**Kick-off: driverless low-lift pallet truck**

Packaging plants want to move pallets between line ends and store without drivers. We will build them a driverless low-lift pallet truck, 200 a year. Material and labour may cost 16,000 euros a truck, and special tooling 25,000 euros in all.

**Load.** 1500 kg, centred 600 mm from the heel of the forks. The pallets are flat-decked, open-bottomed plastic ones of 1200 x 1000 mm (ISO 6780), entered from the 1200 side. Their openings are 100 mm high and lie between a centre foot 160 mm wide and outer feet 700 mm apart. The feet must travel at least 80 mm above the floor, so that pallets can be set on stands.

**Duty.** 1.25 m/s empty and 1.1 m/s laden, for 4.5 hours between charges at a mean draw of 400 W. The plants' supply for charging is 48 V, and nobody attends it. Floors are indoors, sometimes damp, with slopes to 2 %. From top speed, with the rated load and on a damp floor, the truck must stop within 2 m.

**Finding its way.** Stacked goods hide everything fixed below 1.7 m.

**Size.** At most 1500 mm long, 950 wide and 2150 high, because of doors and lifts. It must turn within a radius of 1.4 m. With its battery it may weigh 420 kg, so that a service van's tail lift can take it.

**Standards.** ISO 3691-4 for driverless trucks. Gaps between moving parts that people can reach follow ISO 13854, 25 mm for fingers.

**Our means.** We are an ordinary builder of industrial vehicles. We machine, weld, print, cut, form and coat in house or nearby, and can buy castings, mouldings, forgings, gears, extrusions and complete hydraulic, electric and control units.

The designer's answer:

**1500 kg on a 420 kg truck**

A counterbalanced truck fails at once. With the load 0.7 m ahead of its axle and ballast 0.5 m behind, it needs 1500 x 0.7 / 0.5 = 2100 kg. So the load must stand between wheels: a drive wheel and castors under the body, and a load roller in each fork.

The load's centre is 870 mm behind the drive wheel, and the raised rollers are 950 behind it. Each roller bears 14.7 kN x 870 / 950 / 2 = 6.7 kN, or about 7 with the frame's weight.

**Forks for the openings**

The forks are 170 wide, 550 over both and 85 high when lowered. That leaves 25 mm beside the centre foot and 15 below the deck. They are 870 long, with 785 of that flat. Forks as long as the pallet would bear more of it, but could strike the next pallet; these end 130 short of its far edge.

Each fork is a channel bent from 4.76 mm S355, with 12.7 mm side bars welded in from the roller arm's pivot to the heel. I estimate about 140 MPa in most of the frame at rated load, to be tested.

**One cylinder for both ends of the forks**

A cylinder in each fork, working on the roller arm's crank, would have to push with 33 kN. At 10 MPa that takes a 65 mm bore, and a fork is 58 mm high inside; the two would also need synchronising. One upright cylinder therefore raises the fork frame on a parallelogram of 190 mm links. Cranks on its lower lever push a rod along each fork, which swings the roller arm down as the frame rises. A 120 mm stroke puts the forks at 205 and the pallet's feet 105 above the floor.

The arm is 140 long and its crank 30, so each rod carries 7 x 140 / 30 = 33 kN. Its bushes are backed over 16 mm between the countersinks of their seats, and bear 33,000 / (2 x 20 x 16) = 52 MPa. The rod is a 40 x 19.05 bar. A screwed adjuster in it levels the fork, 1 mm of rod a turn.

The cylinder lifts payload and frame, about 15.5 kN. A 50 mm bore needs 7.9 MPa for that, against the 10 it is rated at here. A bought pack of 4.2 l/min lifts in 3.4 s. An electric screw would avoid oil, but the oil pressure has a second use.

**Pressing the drive wheel down**

Only the drive wheel brakes, so its grip sets the stopping distance. A rigid wheel loses grip in a hollow; this one rides on two parallel links, with 10 mm of rise and 16 of drop.

Two springs give 34 N/mm x 55 mm = 1.9 kN, and the unit's weight makes it 2.45. Fixed springs cannot go much further: with the centre of gravity estimated 859 ahead of the rollers, the empty truck's castors lift at 3.68 kN x 859 / 1012 = 3.1 kN. Laden, more is needed. A 14 mm plunger on the lift's pressure adds 154 mm² x 7.9 MPa = 1.2 kN at rated load, and almost nothing without one. That makes 3.67 kN; the laden truck's castors would lift at 3.68 x 797 / 950 + 14.7 x 80 / 950 = 4.3.

The castors touch the floor at least 27 mm ahead of the drive wheel, however they trail. This keeps the empty truck's rollers down when it brakes.

**A drive that turns inside a shallow body**

A motor lying outside the gear plate would reach 62 + 193 = 255 mm from the steering axis. The cheeks leave 175. The motor stands upright on the axis instead, over a 10:1 right-angle reducer and spur gears of 18, 21 and 45 teeth, 25:1 in all.

- Traction: 3.2 N m x 25 x 0.9 = 72 N m, or 720 N at the tyre. With 1.5 % rolling drag, a 2 % slope takes 1875 x 9.81 x 0.035 = 644 N. At 3000 rpm the truck runs 1.25 m/s.
- Steering: if all the friction acted at the tyre's edge, turning on the spot would take 0.7 x 3670 N x 0.035 m = 90 N m. The motor gives 0.64 x 179 x 0.83 = 95.
- Bearing: the peak pull of 2.15 kN acts 331 mm below the crossed roller bearing, a moment of 712 N m on its 124 mm pitch circle. With the wheel load that is equivalent to 2.15 + 2 x 712 / 124 + 0.44 x 3.67 = 15 kN, against 50.9 static.

Steering 90 degrees each way lets the truck pivot about the middle of its roller axis. The bumper's corner then sweeps 1.25 m.

**Seeing over the stacks**

The navigation scanner must look out above 1.7 m. A single central post would have to squeeze between the mast's head and the electrical plate, 53 mm apart, so two 80 x 20 tubes at the sides carry a beam, and the scanner sees at about 1.9 m. Two safety scanners look out of a slot in the front corners. Neither sees well behind the forks, so forks first the truck creeps at 0.3 m/s, with a photocell in each tip.

**Plate and pins, not tools**

At 200 a year, a 10,000 euro mould or pattern adds 50 euros to each truck in its first year, and three would break the tooling budget. So chassis, fork frame and linkage are mostly laser-cut plate, welded where pieces meet. This asks for flat pieces, slots with 0.2 mm play and simple bends. Pivot bores are reamed after welding, and shims take up the spread between faces.

The pins of lift and suspension are turned from quenched and tempered 42CrMo4. The traction gears are hobbed and case-hardened: softer ones would have to be larger, and the gear case already hangs within 22 mm of the floor. The hood is thin DC01, rolled and welded. The steering mesh's guard is printed. Motors, reducer, hydraulics, castors, rollers and sensors are bought.

The rear wall is cranked forward 22 mm ahead of the heel, to keep a finger's gap of 25.

**Battery and leads**

Lead-acid at 30 Wh/kg and 60 % discharge would weigh 100 kg for 1800 Wh, and take the truck to about 449 kg. A lithium iron phosphate pack of 48 V and 40 Ah weighs 26. It charges through contact strips on the right side, live only at the dock.

The traction motor's cables bow round its brake, with slack for full lock at full drop. Fork sensor leads run in conduits and up the mast, with a free length above it for the lift. A hose joins pump and cylinder through a window in the cheek. All hood leads end in one plug that docks as the hood slides home.

**Assembly and service**

The chassis is welded first. Pump, castors and suspension links go in, and the complete drive rises from below. The cylinder is pinned in by its foot. The fork frame, with its linkage, is then pinned on from the rear, and last to the cylinder's rod. Battery, skirt, portal, electrical plate, rear cover and hood follow.

The hood draws off forward. One stay then unscrews and the battery slides out to the left. The drive wheel comes off after one side plate is unscrewed from below. Jack screws reset the springs as the tyre wears.

**Check against the brief**

The truck's release waits for the tests of strength and stop, for the assessment of the risk left under the forks, and for the costing.

- Payload: cylinder force met, 19.6 kN against 15.5. Strength to be tested: I estimate 250 MPa in the roller arm's plate and rod buckling at 2.2 times rated load, so the relief valve opens at 100 bar: at 115 the arm would reach 250 x 115 / 79 = 364 MPa, past its yield of 345. At 100 it still reaches 316, so the test must go up to that pressure. Every lift loads the arm afresh, so its fatigue life at 250 MPa must also be worked out, for a number of lifts a day that the plants have yet to give.
- Pallets: met. Feet 105 mm up, where 80 is asked.
- Speed: 1.25 m/s met. A tyre worn by 10 mm would give 1.13 at the same motor speed and needs 3000 x 200 / 180 = 3333 rpm, so the motor is bought for up to 3500. The controller has yet to be programmed to find the wear from the distances that the navigation scanner measures, and to hold the truck to 1.25 m/s. 1.1 laden to be tested.
- Running time: missed once the pack has aged. 1920 Wh / 400 W = 4.8 h when new, but 4.5 h uses 94 % of the pack. It must become a 50 Ah pack, good for 4.5 h down to 1800 / 2400 = 75 % of its capacity; that weighs 6.5 kg more. The model doesn't have it: at the present pack's 125 Wh/l it takes 19.2 l, and the box, even raised until its lugs meet the deck, would hold 16.5. A denser pack, or a box stepped over the low scanner, has to be worked out with a maker.
- Charging: the contact strips suit a 48 V dock; docking with nobody there is to be tested.
- Slope: met at creep speed only. From 1.1 m/s downhill, a 12 mm plunger would let the laden truck run 2.3 m. The 14 mm one adds 0.32 kN to that, so that 0.3 x 3320 / 1882 - 0.196 = 0.333 m/s² stops the truck in 1.98 m, even with the 50 Ah pack's weight. From 1.25 it would need 2.53 m, so the scanners' fields are set to 2.3 m at 1.1 m/s and 2.85 m at 1.25. Turning on the spot takes 90 of the steering's 95 N m. Both are too close to count as met: the stop is to be tested on a damp slope with the spring brake alone, the turn on a dry floor.
- Stop: a tyre worn by 10 mm leaves 3.3 kN on the wheel. At a grip of 0.3 that is 1.0 kN, or 0.53 m/s². With 0.15 s delay the truck stops in 1.3 m from 1.1 m/s, and would need 1.7 m from 1.25. Met by calculation on the level, to be tested; downhill the 1.98 m above governs, and isn't yet shown to hold.
- Sight: met, about 1.9 m against 1.7.
- Size: met, 1342 x 834 x 1950 mm of 1500 x 950 x 2150. Turning radius met, 1.25 m of 1.4.
- Mass: 375 kg, or 382 with the 50 Ah pack, an estimate to be weighed; 38 kg below the limit of 420 is too little to call it met before then.
- ISO 13854: met by layout at the heel, with 27.9 mm. The cranks have 25.1 and the mast 25.6, which the spread of welding can use up, so the rear wall must be cranked further forward and the mast's web set further back. Missed under the forks, where side bars and roller arms come down to within 15 mm of the floor. The pallet would blind or trip a scanner there, so wherever the truck lowers its forks or travels forks first, the truck's manual must have the floor marked as an operating hazard zone under ISO 3691-4, to which the plants have yet to agree, and the controller sounds the sounder for 2 s before they move; the risk that remains has to be assessed. ISO 3691-4: to be tested.
- Cost: not costed, so neither the 16,000 euros a truck nor the 25,000 for tooling is shown; parts, labour and tooling must be priced before release. Laser-cut weldments, bought drives and the printed guard serve it.

Trade-offs I accept: the forks do not reach the third cross board of a Euro pallet taken lengthwise, so the truck is not rated for that. It tips about the raised rollers, 680 mm from the heel, once the load is centred 680 + 375 x 797 / 1500 = 879 mm out. The controller therefore bars the lift until the sensor in the heel sees the pallet's edge there; whether a plain sensor is reliable enough for that has to be assessed under ISO 3691-4. The gear plate's two fixed dowels may need fitting by hand on a few trucks, until one of their holes is made a slot, as in the plate opposite.

design.py (build123d, millimetres) builds the pieces and their assembly, and ends with product, the parts list, where each made piece names the folder of its shop programs. Its other words: bodies: what moves as one, the first standing still; joins: how the copies of a body hold; joints: a tree, each at 0 in the pose drawn; stops: copies that meet at the end of a range; loops: pins that close a linkage; couples: gears, screws, belts and cables; followers: pushed along until they touch; rolls: how it runs on the floor; springs: their two ends; cables: drawn only; order: each copy with the way it comes from, and how far; show: about six seconds of the product at work; along: threaded on before the wire is fixed; carries: the load of its use; yearly: how many are made in a year; spec: the ratings, loads, sizes and flows of such a product; drives: what moves each axis; tools: tool points with their payload; unit: two parts of one bought reducer or screw. Part 1 of 6:

FILE: design.py
"""Driverless low-lift pallet truck, 1500 kg. Forks toward -x, panel toward +x, the body's rear face on x = 0."""

import functools
import math

from build123d import *


# ---- Stock gauges and screw holes
T2, T2_3, T3, T5, T6, T10, T13, T16, T19 = 1.9, 2.28, 3.04, 4.76, 6.35, 9.53, 12.7, 15.88, 19.05
CLEAR = {3: 3.4, 4: 4.5, 5: 5.5, 6: 6.6, 8: 9, 10: 11}  # ISO 273, medium
SINK = {5: 11.2, 6: 13.44}  # countersinks for ISO 10642
SIDES = (-1, 1)  # right, left
LEAD_IN = 0.5  # chamfer of bores and shaft ends
SLIP = 0.05  # play of a pin in its bush, taken off the pin
BEARING_GRIP, CUP_GRIP = 0.02, 0.04  # by which a seat is smaller than the ball bearing or the needle bearing's cup pressed into it
BUSH_GRIP = 0.05  # by which a wrapped bush is larger than its reamed housing
BUSH_SINK = 1.5  # countersink of its housing, at both faces: it leads the bush in and clears the bend under its flange
NEST = 0.2  # play of a welded piece in a laser-cut seat

# ---- Hood
BODY_D, BODY_HALF, BODY_H, CORNER_R = 350, 395, 1030, 90
CREST_X, CREST_R, SLOPE = 165, 45, 55
CORNER = (BODY_D - CORNER_R, BODY_HALF - CORNER_R)  # centre of the left front corner
SLOT_X, SLOT_TOP, SEAM = 185, 130, 2  # the low scanners look out under the hood
HOOD_GAP, HOOD_PAD, HOOD_GLIDE = 2.5, (6.5, 18), (60, 14)  # to the chassis, all round; a rubber pad at each screw and three glides under the runner bridge it
HOOD_PLAY, HOOD_SLOT_L = 2, 16  # each way round the hood's screws; those under the oval washers stand in slots
VENTS, VENT_PITCH, VENT_FIRST, VENT_L, VENT_W, VENT_ANGLE = 12, 32, (93, 695), 96, 9, 45
HOOD_HIGH_SCREW, HOOD_LOW_SCREW, WINDOW_Z, WINDOW_ANGLE = (126, 855), (175, 530), 160, 28
OVAL = (38, 18)
HANDLE_Z, HANDLE, HANDLE_WELL, HANDLE_SCREW_Y = 603, (112, 62, 6), (84, 44), 49
SERVICE_SOCKET, CHARGE_SOCKET = (175, 700), (177, 283)
BRUSH_AT, BRUSH, BRUSH_STRIP, BRUSH_PITCH = (116, 186), (176, 72, 10), (156, 20), 30
BRUSH_STUDS = [(-30, BRUSH_PITCH / 2), (30, -BRUSH_PITCH / 2)]
BRUSH_SCREWS = [(x, z) for x in (-72, 72) for z in (-29, 29)]
AERIAL_AT = (80, -237)
TOP_SCREWS = [(13, y) for y in (-260, 0, 260)]
CLINCH = {4: (5.4, 7.9), 5: (6.4, 8.7)}  # self-clinching nuts: hole, body

# ---- Panel, as (across, up the slope from the crest)
PANEL = Plane((CREST_X, 0, BODY_H), x_dir=(0, 1, 0), z_dir=(math.sin(math.radians(SLOPE)), 0, math.cos(math.radians(SLOPE))))
FASCIA_T, FASCIA_TOP, FASCIA_RIM = 1.5, -36, 20
FRAME, FRAME_AT, FRAME_SCREWS = (340, 224), (0, -170), [(0, -70), (-142, -232), (142, -232)]
SCREEN_AT, SCREEN, SCREEN_GLASS, SCREEN_WELL = (0, -166), (228, 164, 7), (204, 142), (198, 134)
SCREEN_SCREWS = [(x, SCREEN_AT[1] + y) for x in (-107, 107) for y in (-75, 75)]
SWITCH_HOLE, SWITCH_D, SWITCH_DEEP = 22.3, 22, 42  # IEC 60947-5-1 panel hole
CONTROLS = {"Stop button": [(267, -115)], "Start button": [(319, -175)], "Selector": [(-220, -175), (220, -175)], "Key switch": [(-287, -228)],
            "Fault lamp": [(-267, -108)], "Power lamp": [(-323, -85)], "Data port": [(-310, -158)]}

# ---- Skirt and bumper
SKIRT_X, SKIRT_R, SKIRT_LOW, SKIRT_TOP = 380, 100, 18, 92
BUMPER, BUMPER_Z = (22, 36), 34
BUMPER_LEAD_X, SKIRT_TAB, SKIRT_SCREW = 55, (32, 50), (BODY_HALF - T3 - 16, 55)
LEDGE_X, LEDGE_SCREWS_X, LEDGE_WINDOW, LEDGE_CASTOR_R = 160, (195, 331), (339, 145), 80

# ---- Chassis
WALL_T, DECK_T = T6, T13  # thick enough for threads one diameter long
WALL_X = T2 + WALL_T  # front face of the rear wall
WALL_LOW, WALL_TOP, WALL_HALF, WALL_SILL, WALL_GAP = 18, 700, BODY_HALF - T2 - HOOD_GAP, 36, 170  # the last is half the opening for the mast
WALL_SET, WALL_KNEE, WALL_SLANT, WALL_BEND = 22, 300, 30, 8  # its lower part is cranked forward: heel and cranks stay more than 25 from it, a finger's gap by ISO 13854
WALL_LOW_X = WALL_X + WALL_SET
BAY = 175  # half the width between the cheeks
CHEEK_Y, CHEEK_OUT = BAY + T13 / 2, BAY + T13
DECK_R = CORNER_R - T2 - HOOD_GAP - T6
DECK_X, DECK_HALF = CORNER[0] + DECK_R, CORNER[1] + DECK_R
DECK_Z, DECK_NOTCH, DECK_LINK_NOTCH = 660, 80, (122, 54)
DECK_TOP = DECK_Z + DECK_T
CHEEK_WINDOWS = [((62, 440), (72, 90)), ((185, 270), (220, 130))]
CHEEK_ARCH, CHEEK_HOSE_HOLE = (116, 24), 30
TIE_LOW, TIE_H, TIE_POST = 135, 50, 82
BOSS_D, BOSS_L = 40, 45
GROMMET_HOLE, GROMMET_BORE = 50, 42
COVER_SCREWS = [(s * y, z) for y, z in ((350, 686), (230, 686), (205, 525), (205, 365)) for s in SIDES]
COVER_LOW, COVER_STRIP, COVER_LIP, COVER_TOP = 672, (220, 345), 22, BODY_H - T2 - HOOD_GAP
COVER_SLOT_GAP, COVER_SLOT_TOP = 4, 935  # no finger goes in beside a mast rib, and the raised rib stops 35 short of its slot's end
STAY_R, STAY_KNEE, STAY_SCREWS = 14, (141, 650), [(x, DECK_Z + DECK_T / 2) for x in (130, 165)]
CASTOR_AT, CASTOR_H, CASTOR_D, CASTOR_W, CASTOR_TRAIL = (265, 245), 128, 100, 40, 38  # they touch ahead of the drive wheel however they trail, so the empty truck stays down when it brakes
CASTOR_PLATE, CASTOR_HOLES = (125, 105, 5), [(x, y) for x in (-50, 50) for y in (-40, 40)]
SHELF_TOP = CASTOR_H + T10
LIDAR_AT, LIDAR_HOLE, LIDAR_SCREWS = (283, 328), 54, [(-20, -41), (20, -41)]
BUMPER_HOLE = (BUMPER_LEAD_X, 368)
BATTERY, BATTERY_Y, BATTERY_EAR = (202, 165, 460), 215, 4  # it slides out to the left, behind the low scanner
BATTERY_FEET, BATTERY_LUGS = [(243, 228), (243, 262)], [(250, 614), (345, 614)]
PUMP_AT, PUMP_Z, PUMP_SCREWS_X, PUMP_PORT, PUMP_ELBOW_L = (110, -256), 365, (75, 115), (160, -350), 14
PUMP_BRANCH_Y, BRANCH_L = -212, 12  # a second port on the lift cylinder's side of the check valve

# ---- Forks and heel
# The forks take flat-decked, open-bottomed plastic pallets of 1200 x 1000 (ISO 6780) from the long side, and bear the deck for 785 of its 1000.
# They do not reach the third cross board of a Euro pallet, which the truck is not rated to carry lengthwise.
FORK_Y, FORK_W, FORK_TOP, FORK_LOW, FORK_BEND = 190, 170, 85, 22, 9  # 550 over both
FORK_IN = FORK_W / 2 - T5
HEEL_X, FORK_L, NOSE_L, NOSE_R, NOSE_LOW, NOSE_SLOPE = -70, 870, 85, 65, 42, 8
TIP_X = HEEL_X - FORK_L
FORK_WINDOW, FORK_WINDOW_X = (88, 100), -672
PHOTOCELL_Z, PALLET_SENSOR_Z, OPTIC_L = 56, FORK_TOP + 22, 38  # the pallet sensor faces the edge of the deck, lifted or not
CONDUIT, CONDUIT_Y, CONDUIT_X = (10, 1.5), FORK_Y - 71, (TIP_X + 110, HEEL_X - 90)
CONDUIT_Z = FORK_TOP - T5 - CONDUIT[0] / 2
HEEL_TOP, HEEL_END, HEEL_LIP, HEEL_LOW, HEEL_BEND = 182, -4, 145, 30, 11
HEEL_HALF = FORK_Y + FORK_W / 2
# A mast rib and a heel cheek reach into each fork and hold its lever pin on both sides; a floor closes the heel's channel between them
RIB_Y, HEEL_CHEEK_Y = FORK_Y - FORK_IN + T13 / 2, FORK_Y + FORK_IN - T13 / 2
MAST_HALF, BLOCK_IN = RIB_Y - T13 / 2, FORK_IN - T13
TONGUE_X, TONGUE_TOP, HEEL_SLOT_X, HEEL_EDGE, HEEL_VENT = -170, 66, -48, -21.5, 8
MAST_X, MAST_TOP, RIB_FOOT, RIB_KNEE, RIB_FRONT, RIB_CHIN = -32, 780, -62, 310, 22, (85, 165)  # the web stays more than 25 from the rear cover
RIB_LEAN = (430, 530)  # between these heights a rib widens to the head beam
RIB_LEAD_AT, RIB_TIES, TIE_HOLE = (-40, 137), [(12, z) for z in (280, 440, 590)], 6
LOAD_CENTRE, PAYLOAD_KG = 600, 1500  # 100 beyond the middle of the pallet, and 185 short of the end of the flat

# ---- Lift linkage
# The rated load puts up to 7 kN on each roller and 33 kN on each push rod: 52 MPa in the bushes, 115 MPa in the bell cranks.
STROKE, LEVER_L, CRANK_L = 120, 190, 40.5
LEVER_ANGLE = math.asin(STROKE / 2 / LEVER_L)
REACH = (LEVER_L * math.cos(LEVER_ANGLE), STROKE / 2)  # from a pivot on the fork frame to its pivot on the chassis
CRANK = (CRANK_L * math.sin(LEVER_ANGLE), -CRANK_L * math.cos(LEVER_ANGLE))
SHAFT_AT, SHAFT_D, SHAFT_OUT, HUB_R, LEVER_HUB = (-32, 100), 38, 70, 29.5, (42, 38)  # the shaft ties the bell cranks, so far out from their hubs; a hub's body and ends
MAST_PIN_AT = (35, 540)  # the upper links stay inside the rear cover
LOW_PIVOT = (SHAFT_AT[0] + REACH[0], SHAFT_AT[1] + REACH[1])
HIGH_PIVOT = (MAST_PIN_AT[0] + REACH[0], MAST_PIN_AT[1] + REACH[1])
CRANK_PIN_AT = (SHAFT_AT[0] + CRANK[0], SHAFT_AT[1] + CRANK[1])
ROLLER_D, ROLLER_L, ARM_L, ARM_CRANK, ARM_AT = 74, 88, 140, 30, (FORK_WINDOW_X, 33)
ROLLER_AT, ARM_PIN_AT = (ARM_AT[0] - ARM_L, ROLLER_D / 2), (ARM_AT[0], ARM_AT[1] + ARM_CRANK)
ARM_BOSS_R, ARM_HEEL, ARM_HEAD_R, ARM_TIE_D, ARM_TIE_AT, CRANK_EYE_R = 18, (6, 0, 19), 15.5, 28, (-65, 9), 18
PIN, MAIN_PIN, BIG_PIN = 20, 22, 25
BUSH, BUSH_L = {20: (23, 30, 1.5), 22: (25, 32, 1.5)}, 20  # ISO 3547 housing, flange, flange thickness
CIRCLIP = {16: (15.2, 1, 1.1), 20: (19, 1.2, 1.3), 22: (21, 1.2, 1.3), 25: (23.9, 1.2, 1.3)}  # DIN 471 groove, ring, groove width
PIN_HEAD, PIN_RIM, PIN_TAIL, END_PLAY = 3, 3, 2.5, 0.5
SHIM = 1  # between faces that welding places; the fitter takes 0 to 2 to leave the end play, and the pins are longer by as much
SIDE_ROOM = BUSH[PIN][2] + SHIM + END_PLAY
SET_SCREW, SET_GROOVE, SET_GROOVE_R = 5, 1, 3  # a set screw keeps each rod pin, in a groove of this depth; its flanks are round, for the pin bends most there
BLOCK_NOSE, BLOCK_LOW = 80, 15  # the pivot blocks run on as side bars to the tongues: they stiffen the forks, and their weight keeps the rollers down in a stop
PIN_NOTCH = 34  # in the fork's sides, for the reamer and the arm pin
ARM_OUT = BLOCK_IN - SIDE_ROOM
ARM_IN, ARM_MID = ARM_OUT - T19, ARM_OUT - T19 / 2
LINK_Y, LINK_R = FORK_Y - ARM_MID, 20
LINK_IN, LINK_OUT = LINK_Y - T19 / 2, LINK_Y + T19 / 2
BOSS_IN = LINK_OUT + SIDE_ROOM
HEIGHT_SWITCHES = [(HIGH_PIVOT[0] - 75, HIGH_PIVOT[1] + s * 43) for s in SIDES]  # the left upper link covers one in the first 7 mm of the stroke, the other in the last
HEIGHT_SWITCH_L = CHEEK_OUT - LINK_OUT - 2  # set by its nut to 2 mm from the link
ROD_W, ROD_END, ROD_EYE_D, ROD_EYE_L = 40, (80, 15, 90), 30, 2 * (ARM_IN - BUSH[PIN][2] - END_PLAY)  # a rod's end: width, straight length, end of the taper
ROD_PIN_L, ROD_PIN_NECK = 2 * ARM_OUT - 1, PIN - SLIP - 2 * SET_GROOVE
ROD_RELIEF = (30, 6.5)  # under the rod's end, where it comes down over the arm pin
# An adjuster in each rod levels the fork. Its ends are M18 and M18 x 1.5, both right-handed: a turn gives 1 mm of rod and 4.7 at the roller, and it has two turns each way.
ROD_HEAD, ROD_BOSS, ROD_THREAD, ROD_PITCHES = (60, 32), (28, 48, 38), 18, (1.5, 2.5)  # the head's length and narrow end; a boss's diameter, length and hole
ADJUSTER_HEX, ADJUSTER_END, ADJUSTER_IN, ROD_NUT = (24, 14), 40, 22, (27, 9)  # an end's length, and how much of it is in its boss
ADJUSTER_HALF = ADJUSTER_HEX[1] / 2 + ADJUSTER_END - ADJUSTER_IN  # from its middle to each boss
ROD_L = math.dist(CRANK_PIN_AT, ARM_PIN_AT)
ADJUSTER_X = (ROD_L - ROD_EYE_D) / 2 - ROD_HEAD[0] - ROD_BOSS[1] - ADJUSTER_HALF  # from the rod's middle
ROD_TILT = math.degrees(math.atan2(ARM_PIN_AT[1] - CRANK_PIN_AT[1], CRANK_PIN_AT[0] - ARM_PIN_AT[0]))
CYL_X, CYL_Z, CYL_L, CYL_EYE_W, CYL_PORT = 40, 365, 300, 30, (-62, 46)
BEAM_H, LUG_R, LUG_REACH, LUG_GRIP = 80, 26, 35, 30
BEAM_X = RIB_FRONT + 26 + T19 / 2  # a finger's gap ahead of the ribs
LUG_Y = CYL_EYE_W / 2 + 0.5 + T16 / 2

# ---- Drive unit, about the steering axis
STEER_X, STEER_RANGE = 200, 90
WHEEL_D, WHEEL_W, HUB_D, HUB_BORE = 200, 70, 160, 28
AXLE_Z, AXLE_D, AXLE_COLLAR, AXLE_FLANGE, SPACER_L = WHEEL_D / 2, 25, 32, (40, 7.5), 8
AXLE_BEARING, ROLLER_BEARING = (25, 52, 15), (20, 47, 14)  # 6205, 6204; all are sealed (2RS) but the one in the gear plate, which runs in the gears' grease
SEAL_W, SEAL_BOSS = 5, (64, 6)  # a lip seal on the wheel's side of that bearing runs on the axle's flange
AXLE_SEAT, JOURNAL_D = AXLE_BEARING[1] - BEARING_GRIP, AXLE_D + 0.01  # N7 and k5
PLATE_IN = WHEEL_W / 2 + SPACER_L
PLATE_OUT, PLATE_HALF, PLATE_TOP, PLATE_SHOULDER = PLATE_IN + T19, 50, 302, 44
PLATE_SCREWS_X, PLATE_DOWELS_X = (-40, 40), (-20, 20)
IDLE_HALF, IDLE_EAR, IDLE_SCREWS_X, IDLE_DOWELS_X = 42, (86, 20), (-74, 74), (-59, 59)  # dowelled and screwed from below, so that the wheel comes off with the drive in place
IDLE_SEAT = AXLE_BEARING[1] + 0.02  # H7: the plate slides off its bearing
IDLE_SLOT = (7, 6.04)  # 6 E10 wide: the rear dowel locates the plate; the front one only squares it, in a slot along the line of the two
IDLE_WASHER = (10.5, 30, 2.5)  # the dowels are m6 in H7 and draw easily; these washers overlap their ends and keep them in their blind holes
MODULE, BACKLASH = 3, 0.2
PINION_TEETH, IDLER_TEETH, WHEEL_TEETH, RING_TEETH, STEER_TEETH = 18, 21, 45, 76, 17
IDLER_Z = AXLE_Z + MODULE * (WHEEL_TEETH + IDLER_TEETH) / 2
PINION_Z = IDLER_Z + MODULE * (IDLER_TEETH + PINION_TEETH) / 2
GEAR_Y, GEAR_W, PINION_BORE, NEEDLE = PLATE_IN + AXLE_BEARING[2] + SPACER_L, 26, 20, (20, 26, 20)
THRUST_WASHER, IDLER_PLAY = (20.1, 35, 1), 0.3  # AS2035, on both sides of the idler
IDLER_BORE, IDLER_W = NEEDLE[1] - CUP_GRIP, GEAR_W - THRUST_WASHER[2]
SHAFT_END = GEAR_Y + GEAR_W + CIRCLIP[25][2] + PIN_TAIL
KEYS = {16: (5, 5, 3, 2.3), 20: (6, 6, 3.5, 2.8), 25: (8, 7, 4, 3.3), 28: (8, 7, 4, 3.3)}  # DIN 6885 width, height, depth in shaft, in hub
HUB_KEY_L, GEAR_KEY_L, STEER_KEY_L = 63, 32, 28  # the wheel gear has two; their flanks bear 40 to 60 MPa at rated torque
GEAR_HUB_L, WHEEL_GEAR_HUB, PINION_HUB, STEER_HUB, STEER_HUB_L = SPACER_L, 41, 36, 30, 10
GEAR_KEY_Y = GEAR_Y + (GEAR_W - GEAR_HUB_L) / 2
CASE_H, CASE_FLOOR, CASE_TOP, CASE_ROOM = 38, 3, (26, 276, 24), 3  # set on flange sealant, and filled with 60 g of EP gear grease, NLGI 00, which stands below the axle's bore
SUMP_R, SUMP_ANGLES, SUMP_LOBE = 80, (-75, -27, 27, 75), 7  # screws round the wheel gear, from straight down
UPPER_CASE_SCREWS = [(s * x, z) for x, z in ((52, 178), (37, 240)) for s in SIDES]
REDUCER_RATIO, REDUCER_CUBE, REDUCER_PILOT, REDUCER_PCD, NECK_D, NECK_TOP, NECK_PCD = 10, 84, 50, 70, 72, 374, 56
ADAPTER_D, ADAPTER_H, ADAPTER_SEAT, ADAPTER_BORE, MOTOR_PILOT, MOTOR_PCD = 108, 18, 3, 40, 70, 90  # 80 servo flange
CLAMP_AT, CLAMP_KEY_HOLE = (3, 13.5, NECK_TOP + 5.5), 4.5  # seat of the screw across the slit of the reducer's input hub
MOTOR_Z, MOTOR_L, BRAKE_L, ENCODER_L = NECK_TOP - ADAPTER_SEAT + ADAPTER_H, 125, 42, 26
SLEW = (80, 165, 22)  # crossed roller bearing RU124
SLEW_SCREWS, SLEW_IN_PCD, SLEW_OUT_PCD = 10, 97, 148
RING_H, RING_FLOOR, RING_W, RING_NECK_D, RING_BORE, RING_RELIEF = 36, 18, 22, 208, 76, (132, 2)
STEER_KEY_Z = (RING_W + STEER_HUB_L) / 2
SLEW_Z, RING_TOP = PLATE_TOP + RING_FLOOR, PLATE_TOP + RING_H
COLLAR_D, COLLAR_H, COLLAR_SPIGOT, COLLAR_BORE = 112, 5, 5, 74
SEAT_Z = SLEW_Z + SLEW[2] + COLLAR_H
SEAT_TOP, SEAT_HALF, SEAT_RIGHT, SEAT_LEFT = SEAT_Z + T16, 120, -108, 100
STEER_Y, STEER_BORE, STEER_PILOT, STEER_PCD, STEER_LOBE = MODULE * (RING_TEETH + STEER_TEETH) / 2, 16, 40, 52, 33
GAUGE_TEETH, GAUGE_ANGLE, GAUGE_PILOT, GAUGE_EARS, GAUGE_FLANGE = 14, 90 - 8 * 360 / RING_TEETH, 50, 36, 5  # the safety encoder's measuring gear, eight teeth round from the pinion
GAUGE_BODY, GAUGE_LOBE = (58, 60), 35
GUARD_H, GUARD_HALF, GUARD_END, GUARD_WALL, GUARD_GAP, GUARD_SCREWS = 38, 56, 50, 2, 3, [(s * 44, 126) for s in SIDES]
STOP_R, STOP_HOME, STOP_SWING = 96, 45, 102
SWING_L, SWING_Y, SWING_Z, SWING_RISE, SWING_DROP = 70, -150, (400, 500), 10, 16
SWING_TUBE, SWING_WEB_T, SWING_EAR_R = (34, 117), T16, 22  # the wheel's pull, 450 below the links, twists their webs
SWING_EAR_X = SWING_TUBE[1] / 2 + BUSH[PIN][2] + END_PLAY + T13 / 2
# The springs, 34 N/mm together, and the unit's weight put 2.45 kN on the wheel; much more would lift the empty truck's castors.
# Two jack screws set each spring's plate down as the tyre wears, by up to 6. A plunger on the lift's pressure adds 1.2 kN at rated load.
SPRING_X, SPRING_D, SPRING_WIRE, SPRING_COILS, SPRING_FREE = 95, 46, 7, 24, 340
SPRING_PLATE, SPRING_TOP = (46, 90), DECK_Z - 3 - T10
SPRING_L = SPRING_TOP - SEAT_TOP
JACK_Y, JACK_L, JACK_DOG, JACK_HOLE = 32, 40, (7, 5), 7.5
JACKS = [(STEER_X + s * SPRING_X, t * JACK_Y) for s in SIDES for t in SIDES]
PLUNGER_AT, PLUNGER_D, PLUNGER_SPARE, PLUNGER_TUBE, PLUNGER_FLANGE, PLUNGER_PORT = (225, SWING_Y + SWING_L), 14, 2, (30, 100), (32, 64, 10), (300, 632)
PLUNGER_SCREWS = [(0, s * 23) for s in SIDES]
GUIDE_D, GUIDE_FOOT, GUIDE_STEM, GUIDE_HOLE, GUIDE_TIP, GUIDE_BAR_HOLE = 28, (16, 15), 16, 22, (12, 25), 8
GROMMETS = [(STEER_X, 0), (255, 135), (95, 216)] + [(x, s * y) for x, y in ((270, 255), LIDAR_AT) for s in SIDES]

# ---- Portal
POST_X, POST_Y, POST, POST_WALL, PORTAL_TOP = 65, 345, (80, 20), 2, 1840
POST_Z = DECK_TOP + T13
FOOT, FOOT_SCREWS = (110, 76), [(x, y) for x in (-36, 36) for y in (-26, 26)]
POST_CABLE_HOLE, POST_CABLE_X, POST_CABLE_Z = 20, 16, 740
PORTAL_BEAM, PORTAL_WALL = (80, 130), 3
PORTAL_LOW, PORTAL_FRONT = PORTAL_TOP - PORTAL_BEAM[1], POST_X + POST[0] / 2
PORTAL_MID = PORTAL_TOP - PORTAL_BEAM[1] / 2
SCANNER_X, SCANNER_PLATE, SCANNER_BASE_H, TOTAL_H = 104, (160, 116), 36, 1950
SCANNER_SCREWS, SCANNER_LEAD_X, LEAD_HOLE = [(x, y) for x in (-60, 60) for y in (-44, 44)], 60, 12
HAND_HOLE, HAND_HOLES_Y = 50, (-295, 0, 295)  # in the beam's back, for drawing in the leads
NUMBER_PLATE, NUMBER_PLATE_Z, NUMBER_PLATE_X, NUMBER_PLATE_Y = (110, 90, 2), 1790, 70, 270
LAMP_FACE, LAMP_TILT, LAMP_D, LAMP_L, LAMP_HALF = (204, 1706), 25, 96, 65, 50
LAMP_PIVOT = (LAMP_FACE[0] - 40 * math.sin(math.radians(LAMP_TILT)), LAMP_FACE[1] + 40 * math.cos(math.radians(LAMP_TILT)))
RIVET_NUT = (9, 13, 1.5)  # M6: hole, head, height of the head
YOKE_X = PORTAL_FRONT + RIVET_NUT[2]
YOKE_Z, YOKE_SCREWS, YOKE_LEAD_Z = (1765, 1830), [(-25, 1814), (25, 1814)], 1800
TOWER_X, TOWER_D, TOWER_LOW, TOWER_GREEN, TOWER_SCREW_Y, TOWER_LEAD_X = 98, 66, 1520, 70, 43, 85
HANGER_X, HANGER_LOW, HANGER_W, HANGER_T = (45, 139), 1600, (104, 50), T5
CAMERA_SCREWS, CAMERA_LEAD_Y = [(0, 1625), (0, 1655)], 70
PENDANT, PENDANT_Z, PENDANT_SCREWS, PENDANT_HEAD_L, PENDANT_GRIP_W = (76, 172, 22), 1214, (-55, 55), 68, 62
CRADLE_BACK, CRADLE_H, CRADLE_CUP, CRADLE_WALL, CRADLE_LIP, CRADLE_PLAY = 7, 156, 50, 3, 5, 0.5  # the pendant works by radio, and lifts out of its cradle

# ---- Electrical plate, as (y, z) on its front face
RACK_X, RACK_HALF, RACK_TOP, RACK_FOOT = 128, 295, 960, 32
RACK_FACE = RACK_X + T2_3
RACK_SCREWS = [(RACK_X + 20, y) for y in (-195, -70, 70, 195)]
UNITS = {"Traction drive": ((0, 790), (150, 100, 82)), "Steering drive": ((140, 790), (100, 100, 36)), "Converter": ((-135, 790), (90, 100, 36)),
         "Contactor": ((250, 825), (80, 60, 44)), "Fuse holder": ((250, 725), (88, 72, 34)), "Controller": ((85, 908), (200, 88, 42)), "Sounder": ((250, 915), (66, 50, 28)),
         "Branch fuses": ((140, 708), (100, 44, 34)), "Charge relay": ((-140, 708), (100, 44, 50))}
UNIT_EAR, UNIT_FLANGE = 6, 3
RACK_TIES = [(y, RACK_TOP - 7) for y in (-225, -35, 200)]  # holes for cable ties
RAIL_AT, RAIL_L, RAIL_SCREWS = (-242, 775), 104, (-46, 46)  # EN 60715 rail, 35 x 7.5
BOARD_AT, BOARD, BOARD_T, BOARD_RISE = (-135, 908), (150, 86), 1.6, 8
BOARD_HOLES = [(x, y) for x in (-70, 70) for y in (-38, 38)]
HEADERS = {"tower": (-52, 33), "projector": (-37, 33), "pendant": (-22, 33), "fork": (3, 33), "height": (31, 33), "sounder": (52, 33),
           "supply": (-52, -33), "hydraulics": (-32, -33), "safe": (-15, -33), "bus": (52, -33), "right controls": (-66, 0), "left controls": (66, -8)}

# ---- Hood runner and connector
# The runner bears the hood on the top deck, under its centre of gravity. All the hood's leads end in a plug on the runner, which goes into its socket as the hood slides home.
RUNNER_X, RUNNER_SIDE, RUNNER_FRONT, RUNNER_R = 195, 26, 32, 40
RUNNER_Z = DECK_TOP + HOOD_GAP
DOCK_X, DOCK_Y, DOCK_W, DOCK_TOP, DOCK_DEEP, DOCK_FOOT = BODY_D - T2 - RUNNER_FRONT, -146, 170, 735, 30, (18, 4)
DOCK_PINS, DOCK_PIN = [(DOCK_Y + s * 76, 700) for s in SIDES], (8, 20)
PLUG_SCREWS, SOCKET_SCREWS = [[(x, DOCK_Y + s * y) for s in SIDES] for x, y in ((DOCK_X + 14, 32), (DOCK_X - DOCK_DEEP - 10, 58))]
LEAD_NOTCH_AT, LEAD_NOTCH = (BODY_D, -212), (42, 34)  # through runner and deck, for the charging leads


# ---- Sketch helpers
def polar(radius, angle, centre=(0, 0)):
    return (centre[0] + radius * math.cos(math.radians(angle)), centre[1] + radius * math.sin(math.radians(angle)))


def circle_of(pcd, count, first=0, centre=(0, 0)):
    return [polar(pcd / 2, first + 360 * k / count, centre) for k in range(count)]


def shifted(spots, by):
    return [(x + by[0], y + by[1]) for x, y in spots]


def mirrored(spots):
    return [(x, s * y) for s in SIDES for x, y in spots]


def pierce(d, *spots):
    with Locations(*spots):
        Circle(d / 2, mode=Mode.SUBTRACT)


def window(size, radius, *spots):
    with Locations(*spots):
        RectangleRounded(size[0], size[1], radius, mode=Mode.SUBTRACT)


def drill(d, depth, *seats):
    """Holes down from each seat; depth is that of the full diameter."""
    with Locations(*seats):
        Cylinder(d / 2, depth, align=(Align.CENTER, Align.CENTER, Align.MAX), mode=Mode.SUBTRACT)


def belt(*circles):
    """The face inside a belt round circles (x, y, radius), listed anticlockwise."""
    ways = []
    for (x0, y0, r0), (x1, y1, r1) in zip(circles, circles[1:] + circles[:1]):
        ways.append(math.degrees(math.atan2(y1 - y0, x1 - x0) - math.acos((r0 - r1) / math.hypot(x1 - x0, y1 - y0))))
    edges = []
    for k, (x, y, r) in enumerate(circles):
        start, sweep_angle = ways[k - 1], (ways[k] - ways[k - 1]) % 360
        edges.append(Edge.make_three_point_arc(*(polar(r, start + f * sweep_angle, (x, y)) for f in (0, 0.5, 1))))
        x1, y1, r1 = circles[(k + 1) % len(circles)]
        edges.append(Edge.make_line(polar(r, ways[k], (x, y)), polar(r1, ways[k], (x1, y1))))
    return Face(Wire(edges))


def contour(*corners):
    """A face through corners (x, y) or (x, y, radius), listed anticlockwise."""
    runs = []
    for k, (x, y, *radius) in enumerate(corners):
        here = Vector(x, y)
        if not radius:
            runs.append([here])
            continue
        back, on = ((Vector(*corners[j % len(corners)][:2]) - here).normalized() for j in (k - 1, k + 1))
        half = math.radians(back.get_angle(on)) / 2
        leg, bulge = radius[0] / math.tan(half), radius[0] / math.sin(half) - radius[0]
        runs.append([here + back * leg, here + (back + on).normalized() * bulge, here + on * leg])
    edges = []
    for run, following in zip(runs, runs[1:] + runs[:1]):
        if len(run) == 3:
            edges.append(Edge.make_three_point_arc(*run))
        if (following[0] - run[-1]).length > 1e-6:
            edges.append(Edge.make_line(run[-1], following[0]))
    return Face(Wire(edges))


def footprint(rear, front, half, radius):
    return contour((rear, -half), (front, -half, radius), (front, half, radius), (rear, half))


def teeth(count):
    """Involute spur teeth of 20 degrees, a tooth on +x."""
    pitch_r = MODULE * count / 2
    base, tip, root = pitch_r * math.cos(math.radians(20)), pitch_r + MODULE, pitch_r - 1.25 * MODULE
    involute = lambda r: math.degrees(math.tan(a := math.acos(min(base / r, 1))) - a)
    half = lambda r: 90 / count - math.degrees(BACKLASH / 2 / pitch_r) + involute(pitch_r) - involute(r)
    spread = 0.38 * (360 / count - 2 * half(root))  # the hob's tip leaves a fillet over so much of each gap
    blend = root * (1 + math.radians(spread))
    foot = max(base, blend)
    radii = [foot + (tip - foot) * f for f in (0, 0.1, 0.3, 0.62, 1)]
    edges = []
    for k in range(count):
        mid, gap = 360 * k / count, 360 / count
        for side in SIDES:
            flank = [polar(r, mid + side * half(r)) for r in radii]
            edges += [Edge.make_three_point_arc(*flank[:3]), Edge.make_three_point_arc(*flank[2:])]
            fillet_top, fillet_foot = polar(blend, mid + side * half(foot)), mid + side * (half(foot) + spread)
            if foot > blend:
                edges.append(Edge.make_line(fillet_top, flank[0]))
            edges.append(Edge.make_tangent_arc(polar(root, fillet_foot), polar(1, fillet_foot - side * 90), fillet_top))
        edges.append(Edge.make_three_point_arc(*(polar(tip, mid + f * half(tip)) for f in (-1, 0, 1))))
        edges.append(Edge.make_three_point_arc(*(polar(root, a) for a in (mid + half(foot) + spread, mid + gap / 2, mid + gap - half(foot) - spread))))
    return Face(Wire(edges))


def hub_keyway(bore, turn):
    width, _, _, depth = KEYS[bore]
    add(Rot(0, 0, turn) * contour((0, -width / 2), (bore / 2 + depth, -width / 2), (bore / 2 + depth, width / 2), (0, width / 2)), mode=Mode.SUBTRACT)


def shaft_keyway(d, z, length, side=1):
    """A closed keyway on +x or -x of a shaft along z."""
    width, _, depth, _ = KEYS[d]
    slot = Plane((side * (d / 2 - depth), 0, z), x_dir=(0, 0, 1), z_dir=(side, 0, 0)) * belt((-(length - width) / 2, 0, width / 2), ((length - width) / 2, 0, width / 2))
    extrude(slot, amount=depth + 1, dir=(side, 0, 0), mode=Mode.SUBTRACT)


def turned(profile):
    """The half section (radius, z) of a round piece, ready to revolve about z."""
    return Plane.XZ * contour(*profile)


def at(point, axis, across=None):
    return Location(Plane(point, x_dir=across, z_dir=axis))


UP, DOWN, FRONT, REAR, LEFT, RIGHT = (0, 0, 1), (0, 0, -1), (1, 0, 0), (-1, 0, 0), (0, 1, 0), (0, -1, 0)
STAND, HANG = (Align.CENTER, Align.CENTER, Align.MIN), (Align.CENTER, Align.CENTER, Align.MAX)


# ---- Hood, skirt and covers
def slope_z(x):
    """Height of the hood top's underside over x, on the slope."""
    return BODY_H - T2 / math.cos(math.radians(SLOPE)) - (x - CREST_X) * math.tan(math.radians(SLOPE))


def under_hood():
    """Side view of the room under the hood top."""
    crest = CREST_X - T2 * math.tan(math.radians(SLOPE / 2))
    return contour((-10, 0), (BODY_D + 30, 0), (BODY_D + 30, slope_z(BODY_D + 30)), (crest, BODY_H - T2, CREST_R - T2), (-10, BODY_H - T2))


def make_hood_wall():
    with BuildPart() as skin:
        extrude(footprint(0, BODY_D, BODY_HALF, CORNER_R), amount=BODY_H)
        extrude(Plane.XZ * under_hood(), amount=BODY_HALF + 1, both=True, mode=Mode.INTERSECT)
        slot = contour((-1, 0), (BODY_D + 1, 0), (BODY_D + 1, SLOT_TOP), (SLOT_X, SLOT_TOP, 20), (SLOT_X, SKIRT_TOP + SEAM, 6), (-1, SKIRT_TOP + SEAM))
        extrude(Plane.XZ * slot, amount=BODY_HALF + 1, both=True, mode=Mode.SUBTRACT)
    outside = [f for f in skin.faces() if f.bounding_box().size.Z > BODY_H / 2 and f.center().X > 1]
    for side in SIDES:  # windows over the low scanners' lamps
        x, y = polar(CORNER_R, WINDOW_ANGLE, CORNER)
        way = (*polar(1, side * WINDOW_ANGLE), 0)
        punch = Solid.extrude(Plane((x, side * y, WINDOW_Z), x_dir=(-way[1], way[0], 0), z_dir=way).offset(-10) * belt((-10, 0, OVAL[1] / 2), (10, 0, OVAL[1] / 2)), Vector(way) * 20)
        outside = [(f - punch).face() for f in outside]
    with BuildPart() as wall:
        add(Solid.thicken(Shell(outside), -T2))
        with BuildSketch(Plane.XZ):
            with Locations(*[(VENT_FIRST[0], VENT_FIRST[1] - k * VENT_PITCH) for k in range(VENTS)]):
                SlotOverall(VENT_L, VENT_W, rotation=VENT_ANGLE)
            with Locations(HOOD_HIGH_SCREW):
                Circle(6 / 2 + HOOD_PLAY)
            with Locations(HOOD_LOW_SCREW):
                SlotOverall(HOOD_SLOT_L, 6 + 2 * HOOD_PLAY)
        extrude(amount=BODY_HALF, both=True, mode=Mode.SUBTRACT)
        with BuildSketch(Plane.XZ):  # right side only
            with Locations(SERVICE_SOCKET, CHARGE_SOCKET, *shifted(BRUSH_STUDS, BRUSH_AT)):
                Circle(SWITCH_HOLE / 2)
            with Locations(*shifted(BRUSH_SCREWS, BRUSH_AT)):
                Circle(CLEAR[4] / 2)
        extrude(amount=BODY_HALF, mode=Mode.SUBTRACT)
        with BuildSketch(Plane.YZ.offset(BODY_D)):
            with Locations((0, HANDLE_Z)):
                RectangleRounded(HANDLE_WELL[0] + 1, HANDLE_WELL[1] + 1, 4)
            with Locations(*[(s * HANDLE_SCREW_Y, HANDLE_Z) for s in SIDES]):
                Circle(CLEAR[4] / 2)
            with Locations((0, WINDOW_Z)):
                SlotOverall(HOOD_SLOT_L, 6 + 2 * HOOD_PLAY)
        extrude(amount=-T2, mode=Mode.SUBTRACT)
    return wall.part


def panel_outline(rim, top):
    """The slope's outline, drawn in by rim: the round corners of the wall cut it as ellipses."""
    stretch = 1 / math.cos(math.radians(SLOPE))
    middle = -(CORNER[0] - CREST_X + T2 * math.sin(math.radians(SLOPE))) * stretch
    with BuildSketch() as outline:
        with Locations((0, top)):
            Rectangle(2 * (BODY_HALF - rim), top - middle, align=(Align.CENTER, Align.MAX))
            Rectangle(2 * CORNER[1], top - middle + CORNER_R * stretch - rim, align=(Align.CENTER, Align.MAX))
        with Locations(*[(s * CORNER[1], middle) for s in SIDES]):
            Ellipse(CORNER_R * stretch - rim, CORNER_R - rim, rotation=90)
        with Locations((0, top)):
            Rectangle(2 * BODY_HALF, BODY_H, align=(Align.CENTER, Align.MAX), mode=Mode.INTERSECT)
    return outline.sketch


def panel_holes(frame_hole):
    with BuildSketch() as holes:
        with Locations(*[spot for spots in CONTROLS.values() for spot in spots]):
            Circle(SWITCH_HOLE / 2)
        with Locations(SCREEN_AT):
            RectangleRounded(SCREEN_WELL[0] + 2, SCREEN_WELL[1] + 2, 6)
        with Locations(*SCREEN_SCREWS):
            Circle(CLEAR[4] / 2)
        with Locations(*FRAME_SCREWS):
            Circle(frame_hole / 2)
    return holes.sketch


def make_hood_top():
    bend_end = -CREST_R * math.tan(math.radians(SLOPE / 2))
    outer, inner = (PANEL.from_local_coords((0, bend_end, z)) for z in (0, -T2))
    with BuildPart() as top:
        with BuildSketch(Plane.XZ):
            add(contour((0, BODY_H - T2), (CREST_X - T2 * math.tan(math.radians(SLOPE / 2)), BODY_H - T2, CREST_R - T2), (inner.X, inner.Z), (outer.X, outer.Z), (CREST_X, BODY_H, CREST_R), (0, BODY_H)))
        extrude(amount=BODY_HALF, both=True)
        extrude(PANEL * panel_outline(0, bend_end), amount=T2, dir=-PANEL.z_dir)
        extrude(PANEL * panel_holes(CLINCH[5][0]), amount=T2, dir=-PANEL.z_dir, mode=Mode.SUBTRACT)
        with BuildSketch(Plane.XY.offset(BODY_H)):
            with Locations(*[(0, s * POST_Y) for s in SIDES]):  # open to the rear, so that the hood draws off forward
                RectangleRounded(2 * (PORTAL_FRONT + 2 * HOOD_PLAY), POST[1] + 4 * HOOD_PLAY, 3)
            with Locations(AERIAL_AT):
                Circle(SWITCH_HOLE / 2)
            with Locations(*TOP_SCREWS):
                Circle(5 / 2 + HOOD_PLAY)
        extrude(amount=-T2, mode=Mode.SUBTRACT)
    return top.part


def make_fascia():
    with BuildPart() as fascia:
        extrude(panel_outline(FASCIA_RIM, FASCIA_TOP), amount=FASCIA_T, dir=UP)
        extrude(panel_holes(CLEAR[5]), amount=FASCIA_T, dir=UP, mode=Mode.SUBTRACT)
    return fascia.part


def make_screen_frame():
    with BuildPart() as frame:
        with BuildSketch():
            with Locations(FRAME_AT):
                RectangleRounded(*FRAME, 6)
            window((SCREEN_WELL[0] + 2, SCREEN_WELL[1] + 2), 6, SCREEN_AT)
            pierce(CLEAR[4], *SCREEN_SCREWS)
            pierce(CLEAR[5], *FRAME_SCREWS)
        extrude(amount=T6)
    return frame.part


def make_oval_washer():
    with BuildPart() as washer:
        with BuildSketch():
            SlotOverall(*OVAL)
            pierce(CLEAR[6], (0, 0))
        extrude(amount=T2)
    return washer.part


def make_hood_runner():
    with BuildPart() as runner:
        with BuildSketch():
            add(footprint(RUNNER_X, BODY_D - T2, BODY_HALF - T2, CORNER_R - T2))
            add(footprint(RUNNER_X, DOCK_X, BODY_HALF - T2 - RUNNER_SIDE, RUNNER_R), mode=Mode.SUBTRACT)
            window(LEAD_NOTCH, 6, LEAD_NOTCH_AT)
        extrude(amount=T5)
        with Locations(*[at((x, y, 0), DOWN) for x, y in PLUG_SCREWS]):
            CounterSinkHole(CLEAR[5] / 2, SINK[5] / 2, counter_sink_angle=90)
    return runner.part


def make_rear_cover():
    """Its strips reach down beside the mast, and shut the rear wall's opening but for a slot round each rib."""
    top, (strip, foot), (near, far) = COVER_TOP, COVER_STRIP, (RIB_Y + s * (T13 / 2 + COVER_SLOT_GAP) for s in SIDES)
    half = [(near, COVER_LOW, 6), (near, COVER_SLOT_TOP, 6), (far, COVER_SLOT_TOP, 6), (far, foot, 6), (strip, foot, 6), (strip, COVER_LOW, 6), (WALL_HALF, COVER_LOW, 3), (WALL_HALF, BODY_H)]
    with BuildPart() as cover:
        with BuildSketch(Plane.XZ):
            add(contour((0, foot), (T2, foot), (T2, top - T2, 2), (COVER_LIP, top - T2), (COVER_LIP, top), (0, top, 2 + T2)))
        extrude(amount=WALL_HALF, both=True)
        with BuildSketch(Plane.YZ):
            add(contour(*half, *[(-y, *rest) for y, *rest in half[::-1]]))
            pierce(CLEAR[5], *COVER_SCREWS)
        extrude(amount=COVER_LIP, mode=Mode.INTERSECT)
        drill(CLINCH[5][0], T2, *[(x, y, top) for x, y in TOP_SCREWS])
    return cover.part


def make_skirt():
    with BuildPart() as skirt:
        with BuildSketch(Plane.XY.offset(SKIRT_LOW)):
            add(footprint(0, SKIRT_X, BODY_HALF, SKIRT_R))
            add(footprint(0, SKIRT_X - T3, BODY_HALF - T3, SKIRT_R - T3), mode=Mode.SUBTRACT)
        extrude(amount=SKIRT_TOP - SKIRT_LOW)
        drill(LEAD_HOLE, T3, at((BUMPER_LEAD_X, -BODY_HALF, BUMPER_Z), RIGHT))
    return skirt.part


def make_ledge():
    with BuildPart() as ledge:
        with BuildSketch():
            add(footprint(LEDGE_X, SKIRT_X - T3, BODY_HALF - T3, SKIRT_R - T3))
            window((2 * LEDGE_WINDOW[0], 2 * LEDGE_WINDOW[1]), 20, (0, 0))  # room for the drive unit
            for x, y in mirrored([CASTOR_AT]):  # the castors swivel in these, and their trailing wheels pass as the skirt goes on
                add(belt((x, y, LEDGE_CASTOR_R), (x - CASTOR_TRAIL - CASTOR_D / 4, y, CASTOR_W / 2 + 14)), mode=Mode.SUBTRACT)
            pierce(CLEAR[6], *mirrored([(x, CHEEK_Y) for x in LEDGE_SCREWS_X]))
        extrude(amount=-T5)
    return ledge.part


def make_skirt_tab():
    with BuildPart() as tab:
        with BuildSketch(Plane.YZ):
            RectangleRounded(*SKIRT_TAB, 2)
            pierce(8, (0, 0))
        extrude(amount=T10)
    return tab.part


# ---- Chassis
def wall_face(depth):
    """The two bends, from below, of the line that lies so deep in the rear wall from its rear face."""
    low = WALL_KNEE + depth * math.tan(math.radians(WALL_SLANT / 2))
    return [(T2 + depth + WALL_SET, low, WALL_BEND + depth), (T2 + depth, low + WALL_SET / math.tan(math.radians(WALL_SLANT)), WALL_BEND + WALL_T - depth)]


def make_rear_wall():
    with BuildPart() as wall:
        with BuildSketch(Plane.XZ):
            add(contour((WALL_LOW_X - WALL_T, WALL_LOW), (WALL_LOW_X, WALL_LOW), *wall_face(WALL_T), (WALL_X, WALL_TOP), (T2, WALL_TOP), *wall_face(0)[::-1]))
        extrude(amount=WALL_HALF, both=True)
        with BuildSketch(Plane.YZ):
            add(contour((-WALL_HALF, WALL_LOW, 3), (WALL_HALF, WALL_LOW, 3), (WALL_HALF, WALL_TOP, 3), (WALL_GAP, WALL_TOP, 3), (WALL_GAP, WALL_SILL, 4),
                        (-WALL_GAP, WALL_SILL, 4), (-WALL_GAP, WALL_TOP, 3), (-WALL_HALF, WALL_TOP, 3)))
            pierce(5, *COVER_SCREWS)
            pierce(6, *BATTERY_LUGS)
            pierce(CLEAR[8], *[(s * SKIRT_SCREW[0], SKIRT_SCREW[1]) for s in SIDES])
        extrude(amount=WALL_LOW_X, mode=Mode.INTERSECT)
    return wall.part


def make_cheek():
    with BuildPart() as cheek:
        with BuildSketch(Plane.XZ):
            add(contour((WALL_LOW_X, SKIRT_TOP), (DECK_X, SKIRT_TOP), (DECK_X, DECK_Z), (WALL_X, DECK_Z), *wall_face(WALL_T)[::-1]))
            window((CHEEK_ARCH[0], 2 * CHEEK_ARCH[1]), 15, (CASTOR_AT[0], SKIRT_TOP))  # over the castor's wheel
            for middle, size in CHEEK_WINDOWS:
                window(size, 25, middle)
            pierce(BOSS_D + NEST, LOW_PIVOT, HIGH_PIVOT)
            pierce(CLEAR[8], *[(x, PUMP_Z) for x in PUMP_SCREWS_X])
            pierce(12, *HEIGHT_SWITCHES)
            pierce(CHEEK_HOSE_HOLE, PLUNGER_PORT)
        extrude(amount=T13 / 2, both=True)
        drill(6, 18, *[at((x, 0, SKIRT_TOP), DOWN) for x in LEDGE_SCREWS_X])
    return cheek.part


def make_castor_deck():
    with BuildPart() as deck:
        with BuildSketch():
            add(contour((WALL_LOW_X, CHEEK_OUT), (DECK_X, CHEEK_OUT), (DECK_X, DECK_HALF, DECK_R), (WALL_LOW_X, DECK_HALF)))
            pierce(8, *shifted(CASTOR_HOLES, CASTOR_AT))
            pierce(6, *BATTERY_FEET)
            pierce(5, *shifted(LIDAR_SCREWS, LIDAR_AT))
            pierce(LIDAR_HOLE, LIDAR_AT)
            pierce(LEAD_HOLE, BUMPER_HOLE)
        extrude(amount=T10 / 2, both=True)
    return deck.part

def make_top_deck():
    with BuildPart() as deck:
        with BuildSketch():
            add(footprint(WALL_X, DECK_X, DECK_HALF, DECK_R))
            window((2 * DECK_NOTCH, 2 * BAY - 4), 6, (0, 0))  # for the mast's head
            window((2 * DECK_LINK_NOTCH[0], DECK_LINK_NOTCH[1]), 6, *mirrored([(0, BAY - 2 - DECK_LINK_NOTCH[1] / 2)]))  # and the upper links
            pierce(GROMMET_HOLE, *GROMMETS)
            pierce(GUIDE_HOLE, *[(STEER_X + s * SPRING_X, 0) for s in SIDES])
            pierce(10, *mirrored(shifted(FOOT_SCREWS, (POST_X, POST_Y))), *JACKS)
            pierce(6, *RACK_SCREWS, *SOCKET_SCREWS, *shifted(PLUNGER_SCREWS, PLUNGER_AT))
            window(LEAD_NOTCH, 6, LEAD_NOTCH_AT)
        extrude(amount=DECK_T)
        drill(6, 14, *[at((x, DECK_HALF, z - DECK_Z), LEFT) for x, z in STAY_SCREWS])
    return deck.part


def make_front_tie():
    low = TIE_LOW
    with BuildPart() as tie:
        with BuildSketch(Plane.YZ):
            add(contour((-TIE_POST / 2, SKIRT_TOP + SEAM, 2), (TIE_POST / 2, SKIRT_TOP + SEAM, 2), (TIE_POST / 2, low, 4), (CHEEK_OUT - 4, low), (CHEEK_OUT - 4, low + TIE_H),
                        (4 - CHEEK_OUT, low + TIE_H), (4 - CHEEK_OUT, low), (-TIE_POST / 2, low, 4)))
            pierce(6, (0, WINDOW_Z))
        extrude(amount=T6)
    return tie.part


def hood_stay(screwed):
    with BuildPart() as stay:
        with BuildSketch(Plane.XZ):
            for end in (HOOD_LOW_SCREW, HOOD_HIGH_SCREW):
                add(belt((*STAY_KNEE, STAY_R), (*end, STAY_R)))
            if screwed:
                add(belt(*[(*spot, STAY_R) for spot in STAY_SCREWS]))
            pierce(6, HOOD_LOW_SCREW, HOOD_HIGH_SCREW)
        extrude(amount=T6 / 2, both=True)
        if screwed:
            with Locations(*[at((x, T6 / 2, z), LEFT) for x, z in STAY_SCREWS]):
                CounterSinkHole(CLEAR[6] / 2, SINK[6] / 2, counter_sink_angle=90)
    return stay.part


def make_hood_stay():
    return hood_stay(False)


def make_battery_stay():
    """The hood's left stay, which unscrews to let the battery out."""
    return hood_stay(True)


def make_pivot_boss():
    with BuildPart() as boss:
        revolve(turned(PROFILE["Pivot boss"]), Axis.Z)
    return boss.part


def cross_beam(half):
    with BuildPart() as beam:
        with BuildSketch(Plane.YZ):
            Rectangle(2 * half, BEAM_H)
        extrude(amount=T19 / 2, both=True)
    return beam.part


def make_cylinder_beam():
    return cross_beam(BAY)


def make_cylinder_lug():
    """It stands on its beam's edge, and reaches down the beam's back."""
    foot, back = -LUG_REACH - LUG_GRIP, BEAM_X - T19 / 2 - CYL_X
    with BuildPart() as lug:
        with BuildSketch(Plane.XZ):
            add(contour((back - 12, foot, 3), (back, foot), (back, -LUG_REACH), (LUG_R, -LUG_REACH), (LUG_R, LUG_R, LUG_R), (-LUG_R, LUG_R, LUG_R), (-LUG_R, -LUG_R, LUG_R)))
            pierce(BIG_PIN, (0, 0))
        extrude(amount=T16 / 2, both=True)
    return lug.part


def make_swing_lug():
    low, high = SWING_Z[0] - SWING_EAR_R, SWING_Z[1] + SWING_EAR_R
    with BuildPart() as lug:
        with BuildSketch(Plane.YZ):
            add(contour((-BAY, low), (SWING_Y + SWING_EAR_R, low, SWING_EAR_R), (SWING_Y + SWING_EAR_R, high, SWING_EAR_R), (-BAY, high)))
            pierce(PIN, *[(SWING_Y, z) for z in SWING_Z])
        extrude(amount=T13 / 2, both=True)
    return lug.part


# ---- Fork frame
def make_fork():
    half = FORK_W / 2
    with BuildPart() as fork:
        with BuildSketch(Plane.YZ.offset(TIP_X + NOSE_L)):
            add(contour((-half, FORK_LOW), (T5 - half, FORK_LOW), (T5 - half, FORK_TOP - T5, FORK_BEND), (half - T5, FORK_TOP - T5, FORK_BEND), (half - T5, FORK_LOW),
                        (half, FORK_LOW), (half, FORK_TOP, FORK_BEND + T5), (-half, FORK_TOP, FORK_BEND + T5)))
        extrude(amount=FORK_L - NOSE_L + T6)
        with BuildSketch(Plane.XY.offset(FORK_TOP)):  # window over the roller arm
            with Locations((FORK_WINDOW_X, 0)):
                RectangleRounded(*FORK_WINDOW, 25)
        extrude(amount=-T5, mode=Mode.SUBTRACT)
        with BuildSketch(Plane.XZ):
            add(belt((ARM_AT[0], 0, PIN_NOTCH / 2), (*ARM_AT, PIN_NOTCH / 2)))
        extrude(amount=half, both=True, mode=Mode.SUBTRACT)
    return fork.part


def make_fork_conduit():
    with BuildPart() as conduit:
        with BuildSketch():
            Circle(CONDUIT[0] / 2)
            pierce(CONDUIT[0] - 2 * CONDUIT[1], (0, 0))
        extrude(amount=CONDUIT_X[1] - CONDUIT_X[0])
    return conduit.part


def nose_outline(inset):
    half = FORK_W / 2 - inset
    return contour((inset, half, NOSE_R - inset), (inset, -half, NOSE_R - inset), (NOSE_L, -half), (NOSE_L, half))


def make_nose_cap():
    """It slopes down from its lower rear edge, which lies on the origin."""
    with BuildPart() as cap:
        extrude(Pos(-NOSE_L, 0) * nose_outline(0), amount=T5, dir=UP)
    return cap.part


def make_nose_band():
    with BuildPart() as skin:
        extrude(nose_outline(0), amount=FORK_TOP - T5, dir=UP)
        tip_top = FORK_TOP - T5 - NOSE_L * math.tan(math.radians(NOSE_SLOPE))
        wedge = contour((0, NOSE_LOW), (NOSE_L, FORK_LOW), (NOSE_L, FORK_TOP - T5), (0, tip_top))  # it finds its way between a pallet's boards
        extrude(Plane.XZ * wedge, amount=FORK_W, both=True, mode=Mode.INTERSECT)
    with BuildPart() as band:
        add(Solid.thicken(Shell([f for f in skin.faces() if abs(f.normal_at().Z) < 0.01 and f.center().X < NOSE_L - 1]), -T5))
        drill(12, T5, at((0, 0, PHOTOCELL_Z), REAR))
    return band.part


def make_pivot_block():
    with BuildPart() as block:
        with BuildSketch(Plane.XZ):
            root = TONGUE_X - ARM_AT[0]
            add(contour((-BLOCK_NOSE, FORK_LOW + 8, 3), (-20, BLOCK_LOW, 10), (20, BLOCK_LOW, 10), (50, FORK_LOW, 30), (root, FORK_LOW), (root, TONGUE_TOP), (-BLOCK_NOSE, TONGUE_TOP, 3)))
            pierce(MAIN_PIN, (0, ARM_AT[1]))
        extrude(amount=T13 / 2, both=True)
    return block.part


HEEL_FACE, HEEL_UNDER, LIP_FACE = HEEL_X + T6, HEEL_TOP - T6, HEEL_END - T6  # the inside of the heel's channel
TONGUE = [(HEEL_FACE, TONGUE_TOP, 2), (TONGUE_X, TONGUE_TOP), (TONGUE_X, FORK_LOW)]
